**Kick-off: mobile pallet stretch wrapping robot**

Packaging equipment dealers want a machine that drives round a standing pallet load and wraps it in film. Their customers wrap loads too large, heavy or scattered to bring to a fixed wrapper. The dealers deliver, commission and service it themselves. We plan 200 a year.

**The work**
- Loads from 600 x 600 mm upwards, of any length, on EN 13698-1 pallets, whose top deck boards lie 122 to 144 mm above the floor. Nothing may be fixed to the floor or the load.
- Film from 100 mm above the floor to 2.0 m.
- A free lane of 1.5 m round the load is all we may ask for.
- Reels 500 mm wide, core 76 mm, up to 280 mm across and 20 kg, changed without tools.
- Film pull adjustable up to 210 N.
- At least 45 m/min on the straights; full wrapping height covered in 30 s.
- Two hours' driving on its own 24 V supply, then an overnight charge from 220 V single phase.

**Handling**
- One person moves it between loads; allow for a 250 N pull by hand. A dead machine must still roll.
- At most 450 kg without film, for the dealers' tail lifts.
- It must pass a 2.0 m high van door, if need be after some dismantling.

**Surroundings**
- Dry halls, level concrete with steps of up to 5 mm at the joints, people walking nearby.
- If it touches someone at working speed, it must stop before a rigid part reaches them. Anything that comes down must stop within 10 mm of touching a foot.
- One broken or crushed wire in a guard must stop the machine.

We have a general fabrication and machine shop with its own paint line. Outside firms supply castings, forgings, mouldings, rubber, springs, plating, gears, electronics and drives.

The designer's answer:

## What the pull of the film does to a tall, narrow vehicle

Film at 2 m, pulled sideways with 210 N, sets the main load case. With the film's middle at 2,056 mm, the pull tips the machine with 210 N x 2.056 m = 432 N m. I estimate 370 kg, centred about 170 mm ahead of the drive axle. That lies some 250 mm inside the line between the left wheels' contacts, so 370 x 9.81 x 0.25 = 900 N m holds it down. On a long load the pull points almost straight back; 370 x 9.81 x 0.17 = 617 N m, less 91 N m for a full reel, then holds the front down. The batteries therefore stand low, on the deck between the axles. A second pair would add 76 kg and bring the machine to 446 kg, almost the whole allowance.

The mast, carriage and reel stand over and behind the drive axle, where their weight gives the driven wheels grip.

## Following a load that nobody has measured

A distance sensor with powered steering would have to read black film, clear film and the gaps between crates. I let the load steer instead. An arm on the front fork carries a 320 mm rubber wheel, 780 mm from the kingpin and 65 degrees to the left. Its tread lies 102 to 162 mm above the floor, so it meets the pallet's deck board. A smaller angle would draw the body onto the corners.

A tension spring turns the fork towards the load. Straight ahead it gives about 51 N m, which presses the wheel on with 51 / 0.33 = 155 N. A sensor over the kingpin reads the angle, by which the controller counts laps, slows the machine in turns and ends the cycle past 48 degrees, where the load has been lost.

The 30 mm kingpin turns in two 6006 bearings over a thrust bearing. It is turned from S355. Its housing is turned with both bearing seats in one cut, so that they line up.

## Driving round corners

One motor per rear wheel is the obvious alternative. At 43 degrees of steering the axle's middle runs on a radius of 690 / tan 43 = 740 mm. With wheels 317 mm either side, their speeds differ by 2.5 to 1, and two controllers would have to follow that. A differential gearbox does it unaided.

A 500 W, 3,000 rpm motor through 36:1 and 85% efficiency gives 49 N m, or 490 N at the 200 mm wheels, and 97 N m for short spells, at up to 52 m/min. Rolling at an assumed 2% takes 77 N, and full film pull brings the need to 287 N. A 20:1 gearbox would give only 270 N, and 54 N m at its peak, where a start against a 5 mm step takes 90 to 95.

I estimate 1.45 kN on each drive wheel, and 2.1 kN on the left one at full film pull, 45 mm outside the bearing. That bends the 25 mm half shaft with up to 95 N m, or 62 MPa. Self-aligning flange bearings settle where the shaft lies, so the chassis needs no bored seats for them.

## Raising the film

A 20 mm screw with a 4 mm lead would have to turn at 870 rpm to climb 1,735 mm in 30 s. Over that length its 16 mm core whirls near 650 rpm, and a lead long enough to stay well below that no longer locks itself surely. I use a closed 08B chain on 17-tooth sprockets, driven by a self-locking 80:1 worm gearbox.

The 200 W motor lifts at 81 mm/s and, at 45% efficiency, gives 200 x 0.45 / 0.081 = 1,100 N. Carriage and full reel weigh about 52 kg, or 510 N.

The mast is a box of two bent S235 channels, 2.66 mm thick below and 2.28 mm above, welded at the front. A slot at the back lets a tongue reach the chain. Lipped rails on the rear corners guide eight nylon rollers. The four side rollers sit on adjustable pads, because welded rails vary. The mast parts at 1,735 mm over two splice plates with eight screws.

## Holding film tension

An electromagnetic brake acts on a rubber-covered roller 76 mm across: 8 N m / 0.038 m = 210 N. Two idlers lead the film half way round it and stand 25 mm off it for threading. A full reel clears the nearest roller by 52 mm. It stands on a nylon cone, and a second cone with a hand knob holds its top.

The brake's cap is vacuum formed in ABS with 3.5 degrees of draft, a process that suits 200 a year. A fan in its wall cools the brake.

## People, toes and broken wires

The front bumper is a sprung steel hoop under a foam sleeve with a contact strip. The 4 N m motor brake slows 370 kg at about 3.3 m/s². It does the work of 6 N m behind 20:1: 6 x 20 / 36 = 3.3 N m, and the rest is for the faster rotor. With more, the tyres would slide. At 450 kg the tyres, already near their grip, give only 3.3 x 370 / 450 = 2.7 m/s². From 45 m/min, the limit straight ahead, and with 40 ms of delay the machine then stops in 30 + 104 = 134 mm. The fork lies about 163 mm behind the sleeve's face, which 50 m/min would use up with 33 + 129 = 162 mm. The hoop slides 30 mm and then bends. In turns the gap shrinks, so the controller cuts the speed with the square of the angle's cosine.

A foam cushion lies under the carriage's foot plate, posts and lower bar, 14 mm proud of their steel. The carriage should stop 7 mm after touching: 2 to trip, 3.3 in the delay and 1.7 of braking.

Stop button, bumper and cushion each have two normally closed channels with different test pulses. Each contact has a 2.2 kΩ resistor in series, at the far end of its wires. A short between one channel's own two wires would otherwise show only when the guard is next touched; now it lowers the loop's resistance, and the safety controller stops the machine. A safety controller alone powers the contactor, both holding brakes and the drivers' enables.

## A tiller that parks over the hood

A straight tiller would stand far forward and take up the bumper's stopping room. Mine has an upright leg close to the hood and a stem that leans back 42 degrees. Lowered by 60 degrees, its grips are 890 mm high and about 800 mm ahead of the kingpin. A 250 N pull at 861 mm puts 215 N m on the pivot, or 5.2 kN on a stop pin 41 mm below it. The fork's two 6.35 mm cheeks share that.

## Making, wiring and servicing

Plates and sheets are laser cut, then tapped or bent, and welded into chassis, fork, tiller, mast, carriage and hood. Shafts, roller pins and nylon rollers are turned. Gear units, bearings, wheels, chain, batteries, charger, safety devices and motor drivers are bought.

A cable chain with a 36 mm bend radius carries three cables to the carriage. On the control board, 5 V leads have a different plug series from 24 V leads, so the two can't be swapped.

Assembly starts with the traction unit and axle, then fork, bumper and feeler. The lower mast follows with its lift drive. The carriage goes in from above before the mast's top, chain and cap. Door, batteries, hood and tiller come last. With the tiller held down against its spring, the hood lifts off, and a cover behind it opens the lift drive.

## Check against the brief

The model below still lacks six changes named from here on: a stronger film brake with adjustable current, ballast in the nose, a guard for the feeler, a catch for the carriage, a drive set for starts against a step and keyed plugs. They hold up its release.

- **Film height:** met, 71 to 2,306 mm.
- **Pallets:** met, the feeler's tread covers 102 to 162 mm.
- **Lane:** 867 mm to the load plus 380 mm to the right is 1,247 mm on the straight. I estimate 1,300 mm at corners, to be tested, also with 600 x 600 loads.
- **Reel:** met without tools, but its foot must be lifted over a spindle 655 mm high.
- **Film pull:** missed. 210 N is reached, but not continuously at full speed: 210 N x 0.75 m/s = 158 W, and the brake is rated for 100 W in an air stream. A thermal switch ends the cycle at 80 °C. Adjusting the pull means varying the brake's current, for which the control board's output has yet to be specified. It needs a 160 W brake, whose size and room under the cap are to be worked out. Traction and tipping when starting off are to be tested. Pulled straight back, 526 N m against 432 is too little for a hard start: the nose needs ballast, to be worked out for the gearbox's peak thrust, 970 N now and 1,120 N with the drive set for steps, within 450 kg and the bumper's stopping room.
- **Speed:** met, 45 m/min on the straights, which is the controller's limit.
- **Lift:** met, 1,735 / 81 = 21 s up, and 1,585 / 81 + 150 / 23 = 26 s down, since the lowest 150 mm are run slowly.
- **Two hours' driving:** 120 Ah / 39 A = 3.1 h nominal. Gel batteries give less at that rate; to be tested.
- **Supply and charging:** met, 24 V. The 20 A charger needs about 6 h plus the final taper.
- **Hand pull:** the steel holds. The 10 mm pivot pin is worked hardest: 2.75 kN x 8.4 mm = 23 N m, or 240 MPa, where C45 yields at 340. The acetal pivot bushes see 27 MPa; to be tested.
- **Dead machine:** a latching release frees the brake, once the hood is off. The pushing force, higher with 36:1 than with 20:1, is to be tested.
- **Mass:** open. I estimate 370 kg before the changes named here, which leaves them 80 kg; whether that is enough depends on the ballast. To be weighed.
- **Van door:** met, 1,783 mm over the splice plates with the mast's top off.
- **Floor steps:** the clearance is met, 10 mm under the lowest bolt head. To climb a 5 mm step from standstill, the drive wheels need 2,900 N x 31 mm = 90 N m with half a reel and have a peak of 97. A full reel puts another 10 x 9.81 x 1,153 / 690 = 164 N on them, which makes 95 N m. The peak is only 2% over that, on an estimated weight, and some 5 kg more on the carriage, for the catch and the stronger film brake, would use it up. So the drive needs more: its driver is set to 52 A and can give 60, or 97 x 60 / 52 = 112 N m. Whether motor, gearbox, fuses and ballast allow that is to be worked out. Such a start is then to be tested with a full reel and with the catch and the stronger film brake fitted. Full film pull adds at least 210 N x 0.095 m = 20 N m, too much even then, so under it the machine has to cross joints rolling, and the control must let the film brake off for a start; to be tested.
- **Contact with people:** missed away from the bumper: the feeler's wheel and arm, which run beside it, have no contact strip. They need a sprung guard with one ahead of them, with enough room to stop; its clearance at the load's corners is to be tested. At the bumper itself the stop is met by calculation, 134 mm of the 163 straight ahead and 43 of the 57 at 44 degrees, both at 450 kg, to which a full reel adds 5 mm at most; to be tested.
- **Feet:** met by calculation, 7 mm, as long as chain and drive hold; to be tested. Missed if either gives way, for want of the catch named below.
- **Broken or crushed wire:** met for a broken wire, for a short between the two channels and for one between a channel's own two wires; to be proved on each machine. The last takes a bumper loop, with two contacts, from 4.4 kΩ to 2.2 or less, and the other loops from 2.2 kΩ to almost nothing.

I accept some weak spots. With the feeler fitted the machine is 1,247 mm wide, so narrower doors mean undoing five bolts. The feeler finds a load only from about 50 mm off. There is no fall arrester, and that I don't accept: a chain that breaks at 17.8 kN carries 0.51 kN, but 52 kg could still drop on someone. The carriage needs a catch that grips the rails if chain or drive gives way, proved by drop tests. Some 24 V plugs still fit each other's sockets, so the final test must exercise every drive and stop. A dealer could still swap them in service, which stays open until each plug is keyed to its own socket.

design.py (build123d, millimetres) builds the pieces and their assembly, and ends with product, the parts list, where each made piece names the folder of its shop programs. Its other words: bodies: what moves as one, the first standing still; joins: how the copies of a body hold; joints: a tree, each at 0 in the pose drawn; stops: copies that meet at the end of a range; loops: pins that close a linkage; couples: gears, screws, belts and cables; followers: pushed along until they touch; rolls: how it runs on the floor; springs: their two ends; cables: drawn only; order: each copy with the way it comes from, and how far; show: about six seconds of the product at work; along: threaded on before the wire is fixed; bends: pressed aside as the other moves; carries: the load of its use; yearly: how many are made in a year; spec: the ratings, loads, sizes and flows of such a product; drives: what moves each axis; tools: tool points with their payload; unit: two parts of one bought reducer or screw. Part 1 of 6:

FILE: design.py
"""Self-propelled pallet stretch wrapper. x runs forward from the drive axle, y to the left, z up from the floor."""
import math

from build123d import *


RIGHT, LEFT = SIDES = (-1, 1)

# ---- Stock, fits and threads
HOOD_T, COVER_T, LID_T, UPPER_T, SHEET_T, TRAY_T = 1.21, 1.52, 1.9, 2.28, 2.66, 3.42  # sheet gauges
TABLE_T, PLATE_T, FOOT_T, DECK_T, ARM_T = 4.76, 6.35, 7.94, 9.53, 12.7  # plate gauges
BEND_R = {HOOD_T: 1.3, COVER_T: 1.6, LID_T: 1.9, UPPER_T: 2.28, SHEET_T: 2.66, TRAY_T: 4, TABLE_T: 5.6, PLATE_T: 10}  # inside radii
CLEAR = {3: 3.4, 4: 4.5, 5: 5.5, 6: 6.6, 8: 9, 10: 11, 12: 13.5}  # ISO 273 medium
PITCH = {3: 0.5, 4: 0.7, 5: 0.8, 6: 1, 8: 1.25, 10: 1.5, 12: 1.75}  # ISO 261 coarse
FEELER_THREAD, BUMPER_THREAD, LUG_THREAD, REEL_THREAD = 15, 14, 11, 26  # depths of blind threads
SUNK_HEAD_D = {3: 6.72, 4: 8.96, 8: 17.92}  # ISO 10642
TAPPING_PILOT_D, CLINCH_D = 3.3, 5.4  # holes for 4.2 tapping screws and for M4 self-clinching nuts
LEAD_IN, SEAT, PLAY, DRILL_POINT = 0.5, 0.01, 0.2, 118  # chamfer, oversize of a bearing seat, play in a cut hole
B6004, B6006, B6202, UC205 = (20, 42, 12, 27), (30, 55, 13, 38), (15, 35, 11, 21.4), (25, 52, 34.1, 33.8)  # bore, outside, width, inner ring
BORE_CLIP = {35: (1.5, 37, 1.6), 55: (2, 58, 2.15)}  # DIN 472: thickness, groove diameter and width
SHAFT_CLIP = {15: (1, 14.3, 1.1), 20: (1.2, 19, 1.3)}  # DIN 471: thickness, groove diameter and width
AXLE_KEY, LIFT_KEY, BRAKE_KEY = (8, 7, 32, 4, 3.3), (6, 6, 25, 3.5, 2.8), (5, 5, 20, 3, 2.3)  # DIN 6885: b, h, l, t1, t2

# ---- Chassis
BODY_REAR, BODY_FRONT, BODY_Y, SKIRT_Z, DECK_TOP = -111, 400, 360, 35, 176
COVER_SEAM_X, COVER_SEAM_Y, SEAM_GAP = 154, 225, 1
DECK_Z = DECK_TOP - DECK_T
DECK_INSET, DECK_WAIST_Y, DECK_SHOULDER_X, DECK_NOSE = 3.5, 322, 740, (790, 260)
WHEEL_NOTCH_X, WHEEL_NOTCH_Y = 85, 283
BEAM_Y, GUIDE_X = 256, 250  # outer face of the beams, front face of the guide plates
REAR_PLATE_X = BODY_REAR + COVER_T
COVER_FLANGE, COVER_LIP = 32, 14
COVER_SCREW_Y, SKIRT_SCREW_PITCH = 341, 180
COVER_SCREWS = [(124, COVER_SCREW_Y), (-92, 236)]
SKIRT_L = BODY_FRONT - COVER_SEAM_X - SEAM_GAP
SKIRT_X = BODY_FRONT - SKIRT_L / 2
SKIRT_SCREWS = [(SKIRT_X + side * SKIRT_SCREW_PITCH / 2, COVER_SCREW_Y) for side in SIDES]
DECK_CABLE_HOLES = MOTOR_HOLE, BUMPER_HOLE, BRAKE_HOLE, TILLER_HOLE, MAINS_HOLE = [(215, -58), (335, -80), (335, 80), (765, 0), (-88, 210)]
BEAM_CABLE_HOLE, ACCESS_D, ACCESS_NOTCH = (335, 140), 20, 14  # for the leads, and to reach the worm gearbox's screws
INLET_AT, INLET_CUT, INLET_SCREWS, EARTH_AT = (200, 105), (27.5, 32), [(-20, 0), (20, 0)], (150, 130)  # IEC 60320 C14 inlet and earth screw

# ---- Traction
WHEEL_D, WHEEL_W, WHEEL_Y = 200, 50, 292
AXLE_Z = WHEEL_D / 2
AXLE_D, AXLE_BODY_D, AXLE_START, AXLE_NECK, AXLE_SHOULDER = 25, 31.75, 12, 57, WHEEL_Y - UC205[2]  # along y
AXLE_END, AXLE_KEYS_Y, END_THREAD = WHEEL_Y + WHEEL_W - 1, (34, 317), 22
HUB_FLANGE, HUB_FLANGE_T, HUB_D, HUB_L, HUB_SEAT, HUB_HOLE_D = 95, 14, 68, 27, (7.5, 24.5), 12  # self-aligning flange bearing UCF205
HUB_SCREWS = [(u * 35, v * 35) for u in SIDES for v in SIDES]
AXLE_HOLE_D, AXLE_SLIP, END_WASHER_D = 40, 0.02, 38
GEARBOX_R, GEARBOX_NOSE, GEARBOX_Y, OUTPUT_D = 62, 95, 55, 40
GEARBOX_SCREWS = [(x, side * 40) for x in (10, 75) for side in SIDES]
MOTOR_D, MOTOR_END, BRAKE_END, TRACTION_RATIO = 102, 275, 312, 36
BRAKE_D, RELEASE_X, RELEASE_L, RELEASE_SWING, RELEASE_HOLE_D = 84, 294, 125, 8, 30  # the brake's hand release stands up through the deck
RELEASE_STEM_D, RELEASE_SWITCH = 10, (10, 28, 58)  # the switch that watches it: length, width, top above the axle

# ---- Steering, drawn about the kingpin
KINGPIN_X, STEERED, LOCK = 690, 40, 60
KINGPIN_D, KINGPIN_BODY_D, KINGPIN_Z, THRUST_Z, THRUST_H, THRUST_D = 30, 60, 32, 150, 11, 47  # bearing 51106
LEVER_Z, LEVER_L, LEVER_HUB_D, LEVER_END_D, KINGPIN_FLATS = 248, 90, 56, 26, 24
KINGPIN_TOP, KINGPIN_RELIEF_D, KINGPIN_RELIEF_Z = LEVER_Z + 12, 29.5, (181, 225)  # relieved between the bearing seats
NECK_D, NECK_FLANGE_D, NECK_FLANGE_T, NECK_PCD, NECK_TOP = 70, 112, 10, 92, 247  # steering housing
NECK_Z, NECK_LIP_D, NECK_RELIEF_D, NECK_BEARINGS_Z = THRUST_Z + THRUST_H - 2, 34, 48, (166, 227)
CASTOR_D, CASTOR_W, CASTOR_HUB_W, CASTOR_Y = 125, 50, 60, 65
CASTOR_Z, CASTOR_AXLE_D, CASTOR_BORE, CASTOR_JOURNAL_D, CASTOR_AXLE_Y = CASTOR_D / 2, 23.812, 24, 20, 130
CHEEK_Y = KINGPIN_BODY_D / 2
CHEEK = [(-15, 92), (320, 92), (333, 105), (375, 105), (375, 175), (305, 175), (292, 162), (225, 162), (210, 142), (-15, 142)]
TIE_X, TIES_Z = (35, 285), (92, 142 - TABLE_T)  # they close the cheeks to a box
TIE_SLOT_X, TIE_SLOT_W = 168, 28  # the tiller's spring rises through the upper one
STRUT_X, STRUT_D, STRUT_SPIGOT_D, STRUT_TOP = 120, 31.75, 16, 146  # a second foot of the fork, whose spigot keys the feeler arm
STOP_POST_D, STOP_POST_H, STOP_SLEEVE_D, STOP_SLEEVE_H, STOP_REACH = 25.4, 20, 32, 18, 240  # steering stops
# The buffer meets the fork 9 degrees before the left lock. It takes the 36 J of a tiller let go straight ahead in 20 mm, with 700 N m
STEERING_BUFFER_D, STEERING_BUFFER_L, STEERING_BUFFER_AT, SQUEEZE, BUFFER_LUG_W = 60, 60, (200, 125), 28, 70
# The feeler holds the robot within a lane of 1300 round the load, and finds a load that stands up to 50 further off; a smaller angle would draw the body onto the load's corners
FEELER_REACH, FEELER_ANGLE, FEELER_KNEE, FEELER_BEND_R, FEELER_W, FEELER_PCD = 780, 65, 150, 100, 60, 40
FEELER_Z, SPINDLE_D, SPINDLE_SPIGOT_D, SPINDLE_H = KINGPIN_Z - ARM_T, 25, 20, 200
FEELER_WHEEL_D, FEELER_WHEEL_W, FEELER_HUB_W, FEELER_WHEEL_Z = 320, 60, 68, 98  # its tread covers the deck board of an EN 13698-1 pallet, 122 to 144
COLLAR_D, COLLAR_H = 40, 16  # DIN 705 A 25
SPRING_Z, SPRING_PIN_D, SPRING_PIN_L, ANCHOR_X, ANCHOR_Y, ANCHOR_EYE_X, ANCHOR_EYE_D = 284, 12, 30, 240, 30, -13, 10
STEERING_SPRING = {"wire": 5.5, "outer": 44, "active_coils": 44, "free_length": 315}  # 51 N m straight ahead, 27 at 40 degrees
ANGLE_SENSOR_D, ANGLE_SENSOR_H, ANGLE_SENSOR_Z, ANGLE_SCREWS, MAGNET = 36, 14, 282, [(-12, 0), (12, 0)], (14, 4)  # steering sensor over the kingpin
STAND_W, STAND_Y, STAND_SCREWS = 40, (-92, -62, 16), [(-11, -80), (11, -80)]  # its bracket

# ---- Tiller
# The tiller is cranked: its upright leg stands as close to the hood as the locks allow, and so far behind the bumper
PIVOT_X, PIVOT_Z, TILLER_SWING, LEG_L, LEG_TAIL = 355, 155, 60, 298, 53
STEM_W, STEM_D, STEM_L, LEAN, TUBE_WALL = 50.8, 25.4, 584, 42, 1.9  # the stem leans back 42 degrees
CROSS_PIN_D, STOP_ARM, NOTCH_R, TILLER_ANCHOR = 12.7, 41, 33, (185, 117)  # the stop pin in the leg's tail swings in a notch of the cheeks
TILLER_LUG, TILLER_LUG_R, LUG_PIN_D, LUG_PIN_Y = (-28, 18), 9, 7.938, 14
PIVOT_D, PIVOT_TUBE_D, BUSH_D, BUSH_L, BUSH_FLANGE_D, BUSH_FLANGE_T = 10, 15.875, 12, 10, 18, 1
PIVOT_TUBE_L = 2 * (CHEEK_Y - BUSH_FLANGE_T - PLAY)
STEM_PIVOT_D, STOP_HOLE_D, STEM_CABLE_Z, STEM_CABLE_D = 16, 13, 75, 16
HEAD_W, HEAD_D, HEAD_Z, HEAD_TOP, HEAD_SCREW_Z = 88.9, 50.8, 842, 934, 12
HEAD_SCREWS = [(side * 14, HEAD_SCREW_Z) for side in SIDES]
GRIP_Z, GRIP_L, GRIP_SPAN, GRIP_TUBE_D, GRIP_TUBE_L = 909, 115, 322, 22.225, 112
GRIP_NECK_D, GRIP_D, GRIP_END_D = 24, 29, 27
PANEL_HOLE, BARREL_D, BARREL_PITCH = 22.3, 22, 1.5  # IEC 60947-5-1 push buttons
TILLER_SPRING = {"wire": 4, "outer": 25, "active_coils": 28, "free_length": 158}  # 12 N m with the tiller down, against its own 9

# ---- Bumper
HOOP_X, HOOP_R, HOOP_END, HOOP_H, HOOP_Z = 850, 372, (430, 352), 112, 102.5
BAND_T, SLEEVE_T, SLEEVE_H, SLEEVE_LIP_T, SLEEVE_LIP_H, SLEEVE_CHANNEL = COVER_T, 8, 124, 3, 12, (5, 54)
SLEEVE_PAD_T, SLEEVE_HEM = 2, 20  # its padded middle stands proud of a hem, and stops short of its ends
CONTACT_H, CONTACT_SHORT, OUTLET_X, OUTLET_D, OUTLET_L, OUTLET_HOLE_D = 50, 75, 70, 8, 10, 10  # contact strip under the sleeve, and its lead's outlet
BUMPER_BRACKET_X, BUMPER_PIN_Y, BUMPER_PIN_PITCH, BUMPER_PIN_D, BUMPER_BAR_W = 454, 333, 88, 12.7, 22
BRACKET_L, BRACKET_H, BAND_SCREWS = 36, 74, [(22, -20), (22, 20)]  # the bracket's leg on the band
GUIDE_BUSH_D, GUIDE_BUSH_FLANGE = 15.875, (22.2, 1.57)
BUMPER_PINS_Z = [HOOP_Z + side * BUMPER_PIN_PITCH / 2 for side in SIDES]
CONTACT_LEAD = (305, BUMPER_PINS_Z[1])  # through the front plate
BUMPER_PIN_X, BUMPER_TRAVEL = GUIDE_X - PLATE_T, HOOP_END[0] - BODY_FRONT
BUMPER_SPRING = {"wire": 1.6, "outer": 20, "active_coils": 8, "free_length": 76}
SWITCH_L, SWITCH_H, SWITCH_T, SWITCH_HOLES = 27.8, 15.9, 10.3, [(-11.1, 5.15), (11.1, -5.15)]  # V3 microswitch
SWITCH_HINGE, SWITCH_LEVER, SWITCH_ROLLER_D, SWITCH_FREE, SWITCH_PRESSED = (-11.5, 8.2), 25, 4.8, 6.89, 5
SWITCH_SPACER, SWITCH_Y, SETTING = (22, 34), BEAM_Y + TABLE_T, 4  # the setting screw stands so far out of the trip bar

# ---- Hood and what it covers
HOOD_REAR, HOOD_FRONT, HOOD_Y, HOOD_Z, HOOD_TOP, HOOD_REAR_R, HOOD_FRONT_R = -107, 835, 358, 182, 675, 36, 190
HOOD_NOTCH_X, HOOD_NOTCH_Y = 184, 138
HINGE_RELIEF, HINGE_RELIEF_Y = 16, -96  # lets the hood rise past the door's lower hinge
HOOD_FLANGE, HOOD_FLANGE_X, HOOD_PADS, HOOD_PEG_D = 64, (95, 780), [(x, 308) for x in (130, 700)], 16
HANDLE_X, HANDLE_Z, HANDLE_RIM, HANDLE_CUTOUT, HANDLE_DEPTH = 372, 612, (175, 75), (148, 50), 20
STRIP_Z, STRIP_H, STRIP_T = 277, 35, 2
PAD_Y, PAD_T, PAD_FLAT, PAD_CORNER_R = 290, 2, 13, 60
BATTERY, BATTERY_X, BATTERY_Y, BATTERY_POST_X, TRAY_H = (410, 175, 215), 417, 200, 175, 25  # 12 V 120 Ah
BATTERY_TOP = DECK_TOP + TRAY_T + BATTERY[2]
CLAMP_L, CLAMP_W, CLAMP_H, CLAMP_ROD_Y, CLAMP_ROD_L = 560, 44, 20, 100, 250
CHARGER, CHARGER_AT, CHARGER_SCREWS = (225, 104, 70), (45, 220), [(x, y) for x in (-104, 104) for y in (-35, 35)]
FUSE, FUSE_AT, FUSE_SCREWS = (110, 36, 32), (100, -252), [(-47, 0), (47, 0)]
PLUG, PLUG_AT, PLUG_SCREWS = (104, 47, 21), (110, -190), [(-14, 0), (14, 0)]
BATTERY_POST_D, BATTERY_POST_H = 18, 15

# ---- Mast
MAST_REAR, MAST_FRONT, MAST_Y, MAST_TAIL_Z, MAST_SPLIT, MAST_TOP = -138, 170, 120, 36, 1735, 2265
MAST_X, MAST_Z, MAST_TAIL_X = (MAST_REAR + MAST_FRONT) / 2, DECK_TOP + FOOT_T, BODY_REAR - 1
INSIDE_REAR, INSIDE_FRONT, INSIDE_Y = MAST_REAR + SHEET_T, MAST_FRONT - SHEET_T, MAST_Y - SHEET_T
MAST_FOOT_X, MAST_FOOT_Y, MAST_FOOT_WINDOW = (-104, 178), 162, (-8, 100, -60, 60)
MAST_BOLTS = [(x, side * 142) for x in (-70, 40, 150) for side in SIDES]
SERVICE_Y, SERVICE_Z, SERVICE_LAP, SERVICE_RIM = (-45, 95), (215, 630), 13, 22  # opening under the hood, and its cover's overlap
SERVICE_SCREWS = [(y, z + side * 12) for y in (-25, 75) for z, side in zip(SERVICE_Z, SIDES)]
ENTRY_Y, ENTRIES_Z = -75, (245, 275, 310, 340, 520)  # where the leads enter the mast
OPENING_X, OPENING_Z = (-114, 146), (750, 1662)  # behind the door
RAIL_W, RAIL_H, RAIL_LIP = 64, 28, 15
RAIL_X, RAIL_Y = MAST_REAR - RAIL_W / 2, MAST_Y - RAIL_H
SPLICE_SCREWS_X, SPLICE_SCREW_Z, SPLICE_H = (-113, -36, 51, 148), 1757, 96
SPLICE_LEAD_IN = 2.5  # the top section is one gauge thinner, and so has 0.38 a side to drop over the splice plates
TIE_Z, WALL_Y, WALL_Z = 1670, -22, 720  # roof and back of the electrical compartment
BEACON_LEAD, LEAD_HOLE_D = (-16, -60), 20
WALL_CABLE_HOLE, CHAIN_CABLE_HOLE = (-10, 1560), (79, 1458)
CAP_LAP, CAP_R, CAP_POST_H, HEAD_WINDOW = 3, 22, 25, (-30, 95, -35, 85)
CAP_TOP = MAST_TOP + DECK_T + CAP_POST_H + COVER_T
CAP_X, CAP_L, CAP_W = (MAST_REAR - RAIL_W + MAST_FRONT) / 2, MAST_FRONT - MAST_REAR + RAIL_W + 2 * CAP_LAP, 2 * (MAST_Y + CAP_LAP)
CAP_POSTS = [(x, side * 45) for x in (-130, 130) for side in SIDES]  # about the cap's middle
BEACON_BASE_D, BEACON_D, BEACON_BASE_H, BEACON_LENS_H, BEACON_SCREWS = 76, 68, 45, 52, [(-24, 0), (24, 0)]

# ---- Lift: roller chain 08B-1 to ISO 606
STROKE, LIFT_RATIO = 1735, 80
CHAIN_PITCH, CHAIN_ROLLER_D, CHAIN_PIN_D, CHAIN_PLATE_H, CHAIN_INNER_W, CHAIN_W, LINKS, TEETH = 12.7, 8.51, 4.45, 11.8, 7.75, 14.4, 324, 17
INNER_LINK_W, DUPLEX_W = 11.3, 25.35  # over an inner link, and between the plates of a duplex connecting link
SPROCKET_R = CHAIN_PITCH / 2 / math.sin(math.pi / TEETH)
SPROCKET_D, SPROCKET_T, SPROCKET_HUB_D, SPROCKET_L, LIFT_SHAFT_D = 74.3, 7.2, 52, 28, 20
WORM_BOX_R, WORM_BOX_Y, WORM_OFFSET, LIFT_MOTOR_D, LIFT_MOTOR_Z = 50, (26, 104), 40, 80, (60, 230)
LIFT_BRAKE_D, LIFT_BRAKE_H = 76, 35  # on the motor's tail
WORM_BOX_SCREWS = [(x, y) for x in (-35, 35) for y in (36, 94)]
LIFT_X, DRIVE_Z, CHAIN_SPAN = -82, MAST_Z + WORM_BOX_R, (LINKS - TEETH) / 2 * CHAIN_PITCH
IDLER_Z, IDLER_BORE, IDLER_RING_D, IDLER_Y = DRIVE_Z + CHAIN_SPAN, 12, 24, 9
ANCHOR_LINK, ANCHOR_HOLE_D = 13, 4.5  # pitches above the drive sprocket; holes for its pins
ANCHOR_PINS = [(LIFT_X - SPROCKET_R, DRIVE_Z + k * CHAIN_PITCH) for k in (ANCHOR_LINK, ANCHOR_LINK + 1)]
YOKE_W, BRIDGE_L, BRIDGE_Z, TENSION_RODS, TENSION_ROD_L = 30, 64, 2231, [(-22, 0), (22, 0)], 55  # chain tensioner
ANCHOR_Z = ANCHOR_PINS[0][1] + CHAIN_PITCH / 2
TONGUE_Y, TONGUE_Z, TONGUE_X, CLEVIS_Z, SLOT_PLAY = -6, (290, 490), -124, (380, 430), 2.65  # the clevis is 12 inside and 24.7 outside
FINGER_X, FINGER_H = -106, 24  # its fingers lie on the inner links, between the neighbouring outer ones
CLEVIS_X = TONGUE_X - FOOT_T  # a bridge and a second cheek hold the chain's pins at both ends
SLOT_Y, SLOT_END_Z = (TONGUE_Y - PLATE_T - SLOT_PLAY, TONGUE_Y + SLOT_PLAY), TONGUE_Z[0] - 10
LIFT_BUFFER, BUFFER_D, BUFFER_H = (RAIL_X, TONGUE_Y - PLATE_T / 2), 30, 40
SENSOR, SENSOR_SCREW_PITCH, SENSORS_Z = (12, 26, 40), 24, (TONGUE_Z[0] + 5, TONGUE_Z[1] + STROKE - 5)
SENSOR_GAP, SENSOR_SLOT = 2, 4  # each is set to the tongue in slots
SENSOR_Y = TONGUE_Y - PLATE_T - SENSOR_GAP - SENSOR[1] / 2
DRAG_X, DRAG_W, DRAG_H, DRAG_PITCH, DRAG_LINKS, DRAG_R = -176, 40, 24.5, 32.4, 39, 36  # cable chain
DRAG_TOP, DRAG_START_Z, DRAG_END_Z, DRAG_END_TOP, DRAG_SCREW = 1486, 1430, 436, 485, (RAIL_X, 1477)  # its brackets and their pins
DRAG_FIXED = RAIL_Y - DRAG_H / 2 - 1
DRAG_MOVING = DRAG_FIXED - 2 * DRAG_R
DRAG_EXIT_Z = DRAG_END_TOP + 18  # here the cables turn back, to pass under the mast's head and cap at the top of the stroke

# ---- Door and controls
DOOR_Z, DOOR_Y, DOOR_GAP = (727, 1685), -133, 0.5
DOOR_MID, DOOR_SWING = sum(DOOR_Z) / 2, 215
HINGE_D, HINGE_L, HINGE_Y, HINGES_Z = 12, 25, -127, (765, 1652)
HINGE_X = MAST_FRONT + HINGE_D / 2
LOCK_X, LOCKS_Z, LOCK_D, LOCK_FLATS, LOCK_CAM = -92, (766, 1646), 16, 13.5, 30  # cam lock 16 x 16
KEYPAD_Z, KEYPAD, KEYPAD_BORDER, KEYPAD_SPACER_T, FOIL_T, WINDOW_T, KEY_GAP = 1454, (250, 220), 3, 1.8, 0.2, 1, 1.5
OVAL_KEY, OVAL_SLANT, SMALL_KEY_D, ARROW_KEY_D = (29, 21), 65, 16, 20
OVAL_KEYS = [(32 * k, z) for z in (-51, -85) for k in range(-3, 4)]
STOP_KEY, START_KEY = OVAL_KEYS[10:12]
SMALL_KEYS, ARROW_KEYS = [(x, z) for x in (-95, -71) for z in (3, 50)], [(44, 79), (71, 79), (65, 49), (92, 49)]
KEYS, KEY_HOLE_D = OVAL_KEYS + SMALL_KEYS + ARROW_KEYS, 12
DISPLAY_AT, DISPLAY = (-83, 26), (40, 22)
BOARD_T, BOARD_HOLE_D, STANDOFF_D, KEY_STANDOFF_L, BOARD_STANDOFF_L = 1.6, 3.2, 4.2, 8, 10
KEY_BOARD, KEY_BOARD_SCREWS = (228, 200), [(-80, -68), (-16, -68), (48, -68), (102, -30), (-83, 72), (-48, 0), (90, 78), (42, 52)]
CONTROL_BOARD, CONTROL_BOARD_Z, CONTROL_BOARD_SCREWS = (160, 110), 1420, [(x, z) for x in (-74, 0, 74) for z in (-49, 49)]
RESET_Z, LEGEND, STOP_Z, STOP_HEAD_D, STOP_DISC_D, STOP_DISC_T = 1216, (30, 52), 1124, 60, 62, 1
ISOLATOR_Z, ISOLATOR_PLATE, ISOLATOR_KNOB_D, ISOLATOR_SHAFT_D = 907, 72, 58, 12
ISOLATOR_SCREWS = [(x, z) for x in (-29, 29) for z in (-29, 29)]
CONTACTOR, CONTACTOR_AT = (60, 96, 54), (-55, 990)
TRACTION_DRIVER, TRACTION_DRIVER_AT = (110, 130, 45), (75, 1020)
LIFT_DRIVER, LIFT_DRIVER_AT = (90, 100, 40), (85, 1190)
TERMINALS, TERMINALS_AT = (170, 60, 46), (16, 800)
SAFETY, SAFETY_AT = (45, 110, 54), (-64, 1130)  # safety controller
SOCKETS = {"supply": (-70, -27), "pulses": (-70, -9), "lower limit": (-70, 9), "steering": (-70, 27), "bumper": (70, -31), "tiller": (70, -16), "stop loop": (70, 5), "keypad": (70, 28),
           "contactor": (-52, -46), "safety": (-24, -46), "traction": (14, -46), "lift": (40, -46), "lift brake": (55, -46), "guards": (28, -25),
           "upper limit": (-50, 46), "beacon": (-32, 46), "parking brake": (-15, 46), "carriage": (26, 46), "charger": (52, 46)}  # on the control board
KEYPAD_SOCKET, SOCKET_H = (95, 0), 8
EAR = 8  # from the end of a unit's base to its screw

# ---- Carriage, at the bottom of its stroke
POST, POST_WALL, POST_X, POST_Y, POST_Z = 50.8, 3.175, -268, 176, (39, 684)
POST_FRONT, BARS_Z, BAR_Y = POST_X + POST, (39, 598), POST_Y - POST
HANGER_Y, HANGER_BOLT_Y, HANGER_SCREW_PITCH = -52, -31, 22
CRUSH_TUBE_D, CRUSH_TUBE_WALL, CRUSH_HOLE_D = 12.7, 1.8, 13
NUT_BAR, PLUG_WELD_D = (44, 30), 8  # in the lower bar
ROLLER_W, MAIN_ROLLER_D, SIDE_ROLLER_D, ROLLER_LIP_D, ROLLER_SEAT_Z, MAIN_ROLLER_EDGE = 16, 57.6, 46, 30, 3.1, 2
MAIN_ROLLERS_Z, SIDE_ROLLERS_Z, LUG_Y, LUG_H, SIDE_PAD = (125, 495), (200, 420), 128, 44, 30
SIDE_ROLLER_Y = MAST_Y + SIDE_ROLLER_D / 2 + 0.5
SIDE_PAD_L, PAD_SCREW_PITCH, PAD_HOLE_D = 88, 64, 9  # each side roller is set to its rail, 1.5 either way, and clamped
PAD_SCREWS = [(side * PAD_SCREW_PITCH / 2, POST_Y - POST / 2 - SIDE_ROLLER_Y) for side in SIDES]
PIN_AF, MAIN_NECK, SIDE_NECK, PIN_THREAD_L, PIN_RELIEF, PIN_TIP = 19.05, 16, 8, 12.5, 2.5, 3  # roller pins
GUARD_X, GUARD_Z, GUARD_Y, GUARD_RETURN, GUARD_RETURN_Z = -148, 80, 125.5, 18, (102, 558)
GUARD_TOP, LUG_X, GUARD_SCREW_RISE = 688, GUARD_X - COVER_T, 13
EYE_X, EYE_Y, EYE_SCREWS = (-266, -200), (140, 256), [(-254, 153), (-232, 153)]
PHOTOCELL, PHOTOCELL_AT, PHOTOCELL_SCREW_PITCH = (18, 50, 48), (-240, 220), 36
TABLE_TOP, TABLE_REAR, TABLE_CORNER_Y, TABLE_CORNER_X, TABLE_FLANGE = 62, -513, 55, -402, 25  # foot plate
EDGE_PROUD = 14  # the safety cushion lies under all the carriage's steel and forms the tips of its posts; its bevelled rim shows under the flanges
SPINDLE_PAD = (-25, 45, -30, 30)  # about the reel
# Both idlers stand 25 off the brake roller, to thread the film, which lies half way round it
BRAKE_ROLLER, IDLERS, REEL = (-338, 66), [(-423, 82), (-315, 150)], (-463, -130)
TUBE_D, TUBE_BORE, TUBE_Z, RUBBER_D, RUBBER_Z = 47.625, 38.1, (71, 589), 76, (66, 602)
RUBBER_BANDS, RUBBER_GROOVE = 16, (1, 0.5)  # fine rings in the brake roller's cover
STUB_D, END_PLAY = 25, 0.3
FILM_BRAKE_D, FILM_BRAKE_H, FILM_BRAKE_PCD, BRAKE_SHAFT_D = 70, 40, 56, 15
COOLER_D, COOLER_H, COOLER_BASE, COOLER_GAP, COOLER_PITCH, COOLER_GAPS = 66, 25, 4, 3, 5, 12  # its fins
HEAD_PLATE_Z, LEDGE_X, LEDGE_Y, LEDGE_SCREWS = 608, -296, (52, 106), [(-285, 65), (-285, 93)]
ROLLER_CAP = [(-453, 113), (-453, 74), (-333, 16), (-269, 28), (-269, 174), (-353, 160)]
ROLLER_CAP_TOP, ROLLER_CAP_WALL, ROLLER_CAP_DRAFT, ROLLER_CAP_R, ROLLER_CAP_EDGE_R = 686, 3, 3.5, 12, 5
ROLLER_CAP_SCREWS = [(-392, 87), (-292, 41)]
FAN, FAN_T, FAN_AT, FAN_SCREWS = 60, 25, (70, 40), [(u * 25, v * 25) for u in SIDES for v in SIDES]  # along and up that wall
VENT_D, GRILLE_RINGS = 10, [(12.5, 6, 0), (24.5, 12, 15)]  # radius, holes and first angle of the inlet's rings
VENTS = [(51 + 15 * k, z) for k in range(5) for z in (655, 671)]  # the air leaves by the cap's front wall, where the lead enters
AIR_HOLE_D, AIR_HOLES = 20, [(-291, 121)]  # and through the head plate
ROLLER_CAP_Z, CAP_BOSS_D, CAP_BOSS_HOLE = HEAD_PLATE_Z + 0.5, 12, (3.8, 18)
REEL_SPINDLE_D, REEL_SPINDLE_TOP, CONE_BORE, DRAG_WASHER_T = 22.225, 655, 22.5, 1
CONE_FLANGE_D, CONE_FLANGE_T, CORE_D, CORE_SEAT_H, CONE_BOSS_D, CONE_H = 88, 8, 75, 5, 46, 34  # for film cores of 76
FIN_T, FIN_RISE, FIN_R = 6, 19, 9  # four tapered fins lead the core on
CONE_HUB_D, CONE_HUB_H, KNOB_Z, KNOB_ANGLE, KNOB_STUD = 43, 41, 161, -30, 35
CONE_Z = TABLE_TOP + DRAG_WASHER_T


# ---- Planes, patterns and features
def at_x(x):
    """Sketch in (y, z); grows toward +x."""
    return Plane.YZ.offset(x)


def at_y(y):
    """Sketch in (x, z); grows toward -y."""
    return Plane.XZ.offset(-y)


def at_z(z):
    """Sketch in (x, y); grows toward +z."""
    return Plane.XY.offset(z)


def polar(radius, angle, centre=(0, 0)):
    return centre[0] + radius * math.cos(math.radians(angle)), centre[1] + radius * math.sin(math.radians(angle))


def turn(point, angle):
    return polar(point[1], angle + 90, polar(point[0], angle))


def bolt_circle(pcd, centre=(0, 0)):
    return [polar(pcd / 2, angle, centre) for angle in (45, 135, 225, 315)]


def moved(points, to):
    return [(u + to[0], v + to[1]) for u, v in points]


def both_sides(points):
    return [(x, side * y) for side in SIDES for x, y in points]


def ears(size):
    """The two screws of a unit on the mounting wall."""
    return [(0, side * (size[1] / 2 - EAR)) for side in SIDES]


def span(u0, u1, v0, v1, radius=0, mode=Mode.ADD):
    """A rectangle between these limits."""
    with Locations(((u0 + u1) / 2, (v0 + v1) / 2)):
        if radius:
            RectangleRounded(abs(u1 - u0), abs(v1 - v0), radius, mode=mode)
        else:
            Rectangle(abs(u1 - u0), abs(v1 - v0), mode=mode)


def holes(d, points):
    with Locations(*points):
        Circle(d / 2, mode=Mode.SUBTRACT)


def outline(points, radius=0, plane=Plane.XY):
    with BuildSketch(plane) as sketch:
        with BuildLine():
            if radius:
                FilletPolyline(*points, radius=radius, close=True)
            else:
                Polyline(*points, close=True)
        make_face()
    return sketch.sketch


def block(x0, x1, y0, y1, z0, z1, mode=Mode.ADD):
    with Locations(((x0 + x1) / 2, (y0 + y1) / 2, (z0 + z1) / 2)):
        Box(abs(x1 - x0), abs(y1 - y0), abs(z1 - z0), mode=mode)


def barrel(d, z0, z1, mode=Mode.ADD):
    with Locations((0, 0, (z0 + z1) / 2)):
        Cylinder(d / 2, abs(z1 - z0), mode=mode)


def bore(d, z0, z1):
    barrel(d, z0, z1, Mode.SUBTRACT)


def boss(plane, d, points, length, mode=Mode.ADD):
    """Round bosses that grow from the plane."""
    with BuildSketch(plane) as sketch:
        with Locations(*points):
            Circle(d / 2)
    extrude(sketch.sketch, length, dir=plane.z_dir, mode=mode)


def drill(plane, d, points, depth):
    boss(plane, d, points, depth, Mode.SUBTRACT)


def window(plane, limits, radius, depth):
    with BuildSketch(plane) as sketch:
        span(*limits, radius)
    extrude(sketch.sketch, depth, dir=plane.z_dir, mode=Mode.SUBTRACT)


def blind_hole(at, way, d, depth):
    """A hole that ends in the drill's point."""
    plane, tip = Plane(at, z_dir=way), depth + d / 2 / math.tan(math.radians(DRILL_POINT / 2))
    section = outline([(0, 0), (d / 2, 0), (d / 2, depth), (0, tip)], plane=Plane(at, plane.x_dir, -plane.y_dir))
    revolve(section, Axis(at, way), mode=Mode.SUBTRACT)


def tapped(at, way, size, depth):
    """A blind thread, over a core hole that is three pitches deeper."""
    blind_hole(at, way, size - PITCH[size], depth + 3 * PITCH[size])
    drill(Plane(at, z_dir=way), size, [(0, 0)], depth)


def lead_in(piece, *rims, size=LEAD_IN):
    """Chamfers the round edges at these (diameter, z)."""
    circles = piece.edges().filter_by(GeomType.CIRCLE)
    chamfer([e for e in circles for d, z in rims if abs(e.radius - d / 2) < 1e-4 and (e.arc_center - Vector(0, 0, z)).length < 1e-4], size)


def clip_groove(seat, z, side=1):
    """The groove of a bore circlip, from the face that it holds."""
    _, groove, width = BORE_CLIP[seat]
    bore(groove, z, z + side * width)


def keyseat(d, z, key):
    """The seat of a parallel key in a shaft, on its +x side."""
    with BuildSketch(at_x(d / 2 - key[3])) as sketch:
        with Locations((0, z)):
            SlotOverall(key[2], key[0], rotation=90)
    extrude(sketch.sketch, key[1], mode=Mode.SUBTRACT)


def keyway(d, z0, z1, key):
    """A bore with a keyway on its +x side."""
    bore(d, z0, z1)
    block(0, d / 2 + key[4], -key[0] / 2, key[0] / 2, z0, z1, Mode.SUBTRACT)


def fold(plane, points, t, length, radii=None, mode=Mode.ADD):
    """Bent sheet: one face runs through the points, the metal lies to its left, and it grows from the plane."""
    near = [Vector(p) for p in points]
    ways = [(b - a).normalized() for a, b in zip(near, near[1:])]
    lefts = [Vector(-way.Y, way.X) for way in ways]
    far = [p + (a + b) * (t / (1 + a.dot(b))) for p, a, b in zip(near, lefts[:1] + lefts, lefts + lefts[-1:])]
    outer = [a.cross(b).Z > 0 for a, b in zip(ways, ways[1:])]
    radii = radii or [BEND_R[t]] * len(outer)
    with BuildSketch(plane) as section:
        with BuildLine():
            FilletPolyline(*near, radius=[r + t * out for r, out in zip(radii, outer)])
            FilletPolyline(*far, radius=[r + t * (not out) for r, out in zip(radii, outer)])
            Line(near[0], far[0])
            Line(near[-1], far[-1])
        make_face()
    extrude(section.sketch, length, dir=plane.z_dir, mode=mode)


def channel(width, height):
    return [(-width / 2, height), (-width / 2, 0), (width / 2, 0), (width / 2, height)]


def pan(length, width, height, t):
    """A floor on z = 0 with four flanges bent up."""
    corner = BEND_R[t] + t
    fold(at_y(width / 2 - corner), channel(length, height), t, width - 2 * corner)
    fold(at_x(corner - length / 2), channel(width, height), t, length - 2 * corner)


def box_tube(w, h, wall, z0, z1):
    with BuildSketch(at_z(z0)) as section:
        RectangleRounded(w, h, 2 * wall)
        RectangleRounded(w - 2 * wall, h - 2 * wall, wall, mode=Mode.SUBTRACT)
    extrude(section.sketch, z1 - z0)


def hexagon(af, z0, z1, mode=Mode.ADD):
    with BuildSketch(at_z(z0)) as section:
        RegularPolygon(af / 2, 6, major_radius=False)
    extrude(section.sketch, z1 - z0, mode=mode)


def handed(side):
    """Pieces are drawn for the left side and mirrored for the right."""
    if side == RIGHT:
        mirror(about=Plane.XZ, mode=Mode.REPLACE)


def facing(at, way, x=None):
    """A place whose z axis points this way."""
    return Plane(at, x_dir=x, z_dir=way).location


def across(x, side):
    """The place of a plate that stands across the chassis from x forward, its own x pointing to that side."""
    return facing((x + PLATE_T * (side == RIGHT), 0, 0), (side, 0, 0), (0, side, 0))


def point(place, *at):
    return (place * Pos(*at)).position


def way(place, *along):
    return point(place, *along) - place.position


# ---- Places that follow from the sizes
FORK = Pos(KINGPIN_X, 0, 0) * Rot(0, 0, STEERED)
LEG = FORK * Pos(PIVOT_X, 0, PIVOT_Z)
STEM = LEG * Pos(0, 0, LEG_L) * Rot(0, -LEAN, 0)
HEAD_X = PIVOT_X - STEM_L * math.sin(math.radians(LEAN)) - HEAD_D / 2
HEAD = FORK * Pos(HEAD_X, 0, HEAD_Z)
STEM_FOOT_Z = STEM.position.Z + STEM_L * math.cos(math.radians(LEAN)) - HEAD_Z
STEERING_STOP = moved([turn((STOP_REACH, CHEEK_Y + PLATE_T + STOP_SLEEVE_D / 2), LOCK)], (KINGPIN_X, 0))
BUFFER_SEAT = Pos(KINGPIN_X, 0, 0) * Rot(0, 0, LOCK) * at_y(CHEEK_Y + PLATE_T + STEERING_BUFFER_L - SQUEEZE).location * Pos(*STEERING_BUFFER_AT, 0)
FEELER_TIP = polar(FEELER_REACH, FEELER_ANGLE)
FEELER_SCREWS = bolt_circle(FEELER_PCD)
ROLLER_REACH = turn((SWITCH_LEVER, 1.2 + SWITCH_ROLLER_D / 2), SWITCH_FREE - SWITCH_PRESSED)
SWITCH_X = BUMPER_PIN_X + SETTING + SWITCH_HINGE[1] + ROLLER_REACH[1] + SWITCH_ROLLER_D / 2
SWITCHES = [facing((SWITCH_X, side * SWITCH_Y + (side == LEFT) * SWITCH_T, HOOP_Z), (0, -1, 0), (0, 0, 1)) for side in SIDES]
SWITCH_SCREWS = [(SWITCH_X - v, HOOP_Z + u) for u, v in SWITCH_HOLES]
SETTING_AT = (SWITCH_Y + SWITCH_T / 2, HOOP_Z + SWITCH_HINGE[0] + ROLLER_REACH[0])
HOOP_SLANT = math.degrees(math.asin(HOOP_R / math.dist(HOOP_END, (HOOP_X, 0))) - math.atan2(HOOP_END[1], HOOP_X - HOOP_END[0]))
BRACKET_Y = HOOP_END[1] + (BUMPER_BRACKET_X - HOOP_END[0]) * math.tan(math.radians(HOOP_SLANT)) - BAND_T / math.cos(math.radians(HOOP_SLANT))
BRACKETS = [Pos(BUMPER_BRACKET_X, side * BRACKET_Y, 0) * Rot(90 - side * 90, 0, 0) for side in SIDES]
BAND_HOLES = [Rot(0, 0, HOOP_SLANT) * facing((x, BAND_T, z), (0, -1, 0)) for x, z in BAND_SCREWS]  # about a bracket's corner, from outside
OUTLET = BRACKETS[1] * Rot(0, 0, HOOP_SLANT) * facing((OUTLET_X, BAND_T, 0), (0, -1, 0))
INLET = facing((REAR_PLATE_X, *INLET_AT), (-1, 0, 0), (0, 0, 1))
DOOR = facing((MAST_X, DOOR_Y, DOOR_MID), (0, 1, 0), (-1, 0, 0))
PANEL = at_y(DOOR_Y).location * Pos(MAST_X, 0, 0)
KEYS_FACE = PANEL * Pos(0, KEYPAD_Z, 0)
WALL = at_y(WALL_Y - TABLE_T).location
CAP = Pos(CAP_X, 0, CAP_TOP) * Rot(180, 0, 0)
LIFT = Pos(LIFT_X, 0, DRIVE_Z)
FAN_SLANT = math.degrees(math.atan2(ROLLER_CAP[-1][1] - ROLLER_CAP[0][1], ROLLER_CAP[-1][0] - ROLLER_CAP[0][0]))
GRILLE = Pos(*ROLLER_CAP[0], 0) * Rot(0, 0, FAN_SLANT) * Rot(90 + ROLLER_CAP_DRAFT, 0, 0) * Pos(*FAN_AT, 0)  # on the roller cap, from outside
GRILLE_HOLES = [polar(radius, first + k * 360 / count) for radius, count, first in GRILLE_RINGS for k in range(count)]
UPPER_CONE = Pos(*REEL, CONE_Z + CONE_H) * Rot(0, 0, KNOB_ANGLE)
KNOB = UPPER_CONE * facing((REEL_SPINDLE_D / 2 + KNOB_STUD, 0, KNOB_Z - CONE_Z - CONE_H), (1, 0, 0))


def hooked(start, end, past_start, past_end):
    """The ends of a tension spring whose hooks reach so far beyond the centres of two eyes or pins."""
    along = (end - start).normalized()
    return start - along * past_start, end + along * past_end


STEERING_SPRING_ENDS = hooked(Vector(ANCHOR_X + ANCHOR_EYE_X, ANCHOR_Y, SPRING_Z), point(FORK, 0, LEVER_L, SPRING_Z), -1.5, (SPRING_PIN_D + STEERING_SPRING["wire"]) / 2)
TILLER_SPRING_ENDS = hooked(point(FORK, TILLER_ANCHOR[0], 0, TILLER_ANCHOR[1]), point(LEG, TILLER_LUG[0], 0, TILLER_LUG[1]),
                            *[(d + TILLER_SPRING["wire"]) / 2 for d in (CROSS_PIN_D, LUG_PIN_D)])
STEERING_SPRING["fitted_length"] = (STEERING_SPRING_ENDS[1] - STEERING_SPRING_ENDS[0]).length
TILLER_SPRING["fitted_length"] = (TILLER_SPRING_ENDS[1] - TILLER_SPRING_ENDS[0]).length
SPRING_SEAT_X = BODY_FRONT + GUIDE_BUSH_FLANGE[1]
BUMPER_SPRING["fitted_length"] = BUMPER_BRACKET_X - SPRING_SEAT_X


# ---- Chassis
def make_deck():
    rear, wide = BODY_REAR + DECK_INSET, BODY_Y - DECK_INSET
    edge = [(rear, wide), (-WHEEL_NOTCH_X, wide), (-WHEEL_NOTCH_X, WHEEL_NOTCH_Y), (WHEEL_NOTCH_X, WHEEL_NOTCH_Y), (WHEEL_NOTCH_X, wide),
            (BODY_FRONT, wide), (BODY_FRONT, DECK_WAIST_Y), (DECK_SHOULDER_X, DECK_WAIST_Y), DECK_NOSE]
    with BuildPart() as deck:
        with BuildSketch():
            add(outline([(x, -y) for x, y in edge] + edge[::-1], 5))
            holes(NECK_D + 2 * PLAY, [(KINGPIN_X, 0)])
            holes(STOP_POST_D + 2 * PLAY, both_sides(STEERING_STOP))
            holes(LEAD_HOLE_D, DECK_CABLE_HOLES)
            holes(RELEASE_HOLE_D, [(RELEASE_X + 5, 0)])
            holes(ACCESS_D, [(LIFT_X + x, y) for x, y in WORM_BOX_SCREWS if x > 0])
            holes(CLEAR[12], MAST_BOLTS)
            holes(CLEAR[10], GEARBOX_SCREWS)
            holes(8, bolt_circle(NECK_PCD, (KINGPIN_X, 0)) + both_sides([(BATTERY_X, CLAMP_ROD_Y)]))
            holes(6, both_sides(COVER_SCREWS + SKIRT_SCREWS + HOOD_PADS))
            holes(5, moved(CHARGER_SCREWS, CHARGER_AT) + moved(FUSE_SCREWS, FUSE_AT) + moved(STAND_SCREWS, (KINGPIN_X, 0)))
            holes(4, moved(PLUG_SCREWS, PLUG_AT))
        extrude(amount=DECK_T)
    return deck.part


def make_beam():
    with BuildPart() as beam:
        with BuildSketch():
            span(REAR_PLATE_X + TABLE_T, BODY_FRONT - PLATE_T, SKIRT_Z, DECK_Z)
            holes(AXLE_HOLE_D, [(0, AXLE_Z)])
            holes(LEAD_HOLE_D, [BEAM_CABLE_HOLE])
            holes(10, moved(HUB_SCREWS, (0, AXLE_Z)))
            holes(3, SWITCH_SCREWS)
        extrude(amount=DECK_T)
    return beam.part

def make_rear_plate():
    (y, z), (near, far) = INLET_AT, WORM_BOX_Y
    with BuildPart() as plate:
        with BuildSketch():
            span(-BEAM_Y, BEAM_Y, SKIRT_Z, DECK_Z)
            span(near - 2, far + 2, DECK_Z - ACCESS_NOTCH, DECK_TOP, 4, Mode.SUBTRACT)
            with Locations(INLET_AT):
                RectangleRounded(*INLET_CUT[::-1], 2, mode=Mode.SUBTRACT)
            holes(4, [EARTH_AT])
            holes(3, [(y, z + u) for u, _ in INLET_SCREWS])
        extrude(amount=TABLE_T)
    return plate.part


def make_front_plate():
    with BuildPart() as plate:
        with BuildSketch():
            span(DECK_INSET - BODY_Y, BODY_Y - DECK_INSET, SKIRT_Z, DECK_Z)
            holes(GUIDE_BUSH_D, [(side * BUMPER_PIN_Y, z) for side in SIDES for z in BUMPER_PINS_Z])
            holes(LEAD_HOLE_D, [CONTACT_LEAD])
        extrude(amount=PLATE_T)
    return plate.part


def make_guide_plate():
    with BuildPart() as plate:
        with BuildSketch():
            span(BEAM_Y, BODY_Y - DECK_INSET, SKIRT_Z, DECK_Z)
            span(BEAM_Y - SWITCH_T, BEAM_Y + 2 * SWITCH_T, HOOP_Z - 22, HOOP_Z + 22, 4, Mode.SUBTRACT)  # for the switch's lever
            holes(GUIDE_BUSH_D, [(BUMPER_PIN_Y, z) for z in BUMPER_PINS_Z])
        extrude(amount=PLATE_T)
    return plate.part


def make_stop_post():
    with BuildPart() as post:
        barrel(STOP_POST_D, -STOP_POST_H, DECK_T)
    return post.part


def make_buffer_lug():
    """Its origin is the buffer's axis."""
    with BuildPart() as lug:
        with BuildSketch():
            span(-BUFFER_LUG_W / 2, BUFFER_LUG_W / 2, 0, DECK_Z - STEERING_BUFFER_AT[1])
            Circle(BUFFER_LUG_W / 2)
            holes(10, [(0, 0)])
        extrude(amount=ARM_T)
    return lug.part


def make_battery_tray():
    with BuildPart() as tray:
        pan(BATTERY[0] + 2 * (TRAY_T + 1), BATTERY[1] + 2 * (TRAY_T + 1), TRAY_H, TRAY_T)
    return tray.part


def make_spring_anchor():
    height = SPRING_Z - DECK_TOP
    with BuildPart() as anchor:
        with BuildSketch():
            Polygon((-55, 0), (0, 0), (0, height + 22), (-28, height + 22), align=None)
            holes(ANCHOR_EYE_D, [(ANCHOR_EYE_X, height)])
        extrude(amount=PLATE_T)
    return anchor.part


def wheel_cover(side):
    top, corner = DECK_TOP + COVER_T, BEND_R[COVER_T] + COVER_T
    with BuildPart() as cover:
        fold(at_z(SKIRT_Z), [(COVER_SEAM_X, BODY_Y), (BODY_REAR, BODY_Y), (BODY_REAR, COVER_SEAM_Y)], COVER_T, top - corner - SKIRT_Z)
        fold(at_x(BODY_REAR + 2 * corner), [(BODY_Y, SKIRT_Z), (BODY_Y, top), (BODY_Y - COVER_FLANGE, top)], COVER_T, COVER_SEAM_X - BODY_REAR - 2 * corner)
        block(BODY_REAR + corner, WHEEL_NOTCH_X, BODY_Y - COVER_FLANGE, BODY_Y - COVER_LIP, DECK_TOP, top, Mode.SUBTRACT)
        rear_end = BODY_Y - COVER_LIP - corner
        fold(at_y(rear_end), [(BODY_REAR + COVER_FLANGE, top), (BODY_REAR, top), (BODY_REAR, SKIRT_Z)], COVER_T, rear_end - COVER_SEAM_Y)
        drill(at_z(DECK_TOP), CLEAR[6], COVER_SCREWS, COVER_T)
        handed(side)
    return cover.part


def make_right_wheel_cover():
    return wheel_cover(RIGHT)


def make_left_wheel_cover():
    return wheel_cover(LEFT)


def make_skirt():
    with BuildPart() as skirt:
        fold(at_x(-SKIRT_L / 2), [(0, SKIRT_Z - DECK_TOP), (0, COVER_T), (-COVER_FLANGE, COVER_T)], COVER_T, SKIRT_L)
        drill(at_z(0), CLEAR[6], [(side * SKIRT_SCREW_PITCH / 2, COVER_SCREW_Y - BODY_Y) for side in SIDES], COVER_T)
    return skirt.part


def make_battery_clamp():
    with BuildPart() as clamp:
        fold(at_y(CLAMP_L / 2), channel(CLAMP_W, CLAMP_H), SHEET_T, CLAMP_L)
        drill(at_z(0), CLEAR[8], both_sides([(0, CLAMP_ROD_Y)]), SHEET_T)
    return clamp.part


# ---- Drive axle: z is the distance from the middle of the vehicle
def make_half_shaft():
    with BuildPart() as shaft:
        barrel(AXLE_D + SEAT, AXLE_START, AXLE_NECK)
        barrel(AXLE_BODY_D, AXLE_NECK, AXLE_SHOULDER)
        barrel(AXLE_D - AXLE_SLIP, AXLE_SHOULDER, AXLE_END)  # bearing and wheel slide on, and the end bolt clamps them
        lead_in(shaft, (AXLE_D + SEAT, AXLE_START), (AXLE_D - AXLE_SLIP, AXLE_END), (AXLE_BODY_D, AXLE_NECK), (AXLE_BODY_D, AXLE_SHOULDER), size=1)
        for z in AXLE_KEYS_Y:
            keyseat(AXLE_D, z, AXLE_KEY)
        tapped((0, 0, AXLE_END), (0, 0, -1), 10, END_THREAD)
    return shaft.part


def sleeve(outside, inside, length):
    with BuildPart() as tube:
        barrel(outside, 0, length)
        bore(inside, 0, length)
        lead_in(tube, *[(d, z) for d in (outside, inside) for z in (0, length)], size=min(LEAD_IN, (outside - inside) / 10))
    return tube.part


def make_end_washer():
    with BuildPart() as washer:
        barrel(END_WASHER_D, 0, PLATE_T)
        bore(CLEAR[10], 0, PLATE_T)
    return washer.part


# ---- Steering: z is the height above the floor
def make_kingpin():
    with BuildPart() as pin:
        barrel(KINGPIN_BODY_D, KINGPIN_Z, THRUST_Z)
        barrel(KINGPIN_RELIEF_D, *KINGPIN_RELIEF_Z)
        barrel(KINGPIN_D + SEAT, THRUST_Z, KINGPIN_RELIEF_Z[0])
        barrel(KINGPIN_D + SEAT, KINGPIN_RELIEF_Z[1], KINGPIN_TOP)
        lead_in(pin, (KINGPIN_BODY_D, KINGPIN_Z), (KINGPIN_BODY_D, THRUST_Z), (KINGPIN_D + SEAT, KINGPIN_TOP), size=1)
        for side in SIDES:
            block(side * KINGPIN_FLATS / 2, side * KINGPIN_D, -KINGPIN_D, KINGPIN_D, LEVER_Z, KINGPIN_TOP, Mode.SUBTRACT)
        drill(at_y(CHEEK_Y), CASTOR_BORE, [(0, CASTOR_Z)], KINGPIN_BODY_D)
        drill(at_x(0), 8, [(0, CASTOR_Z)], -CHEEK_Y)  # set screw for the axle
        tapped((0, 0, KINGPIN_TOP), (0, 0, -1), 10, END_THREAD)
        for x, y in FEELER_SCREWS:
            tapped((x, y, KINGPIN_Z), (0, 0, 1), 8, FEELER_THREAD)
    return pin.part


def make_steering_housing():
    _, outside, width, _ = B6006
    lower, upper = NECK_BEARINGS_Z
    with BuildPart() as housing:
        barrel(NECK_D, NECK_Z, NECK_TOP)
        barrel(NECK_FLANGE_D, DECK_TOP, DECK_TOP + NECK_FLANGE_T)
        bore(THRUST_D + 1, NECK_Z, THRUST_Z + THRUST_H)
        bore(NECK_LIP_D, NECK_Z, lower)
        bore(NECK_RELIEF_D, lower - 1, lower)
        bore(outside, lower, NECK_TOP)
        clip_groove(outside, upper + width)
        lead_in(housing, (NECK_D, NECK_Z), (NECK_D, NECK_TOP), (NECK_FLANGE_D, DECK_TOP), (NECK_FLANGE_D, DECK_TOP + NECK_FLANGE_T), (outside, NECK_TOP))
        drill(at_z(DECK_TOP), CLEAR[8], bolt_circle(NECK_PCD), NECK_FLANGE_T)
    return housing.part


def make_bearing_spacer():
    return sleeve(B6006[1] - PLAY, NECK_RELIEF_D, NECK_BEARINGS_Z[1] - NECK_BEARINGS_Z[0] - B6006[2])


def make_steering_lever():
    with BuildPart() as lever:
        with BuildSketch():
            Circle(LEVER_HUB_D / 2)
            with Locations((0, LEVER_L)):
                Circle(LEVER_END_D / 2)
            Polygon((-LEVER_HUB_D / 3, 0), (LEVER_HUB_D / 3, 0), (LEVER_END_D / 2, LEVER_L), (-LEVER_END_D / 2, LEVER_L), align=None)
            holes(10, [(0, LEVER_L)])
        extrude(amount=ARM_T)
        with BuildSketch():
            Circle((KINGPIN_D + PLAY) / 2)
            Rectangle(KINGPIN_FLATS + PLAY, LEVER_HUB_D, mode=Mode.INTERSECT)
        extrude(amount=ARM_T, mode=Mode.SUBTRACT)
    return lever.part
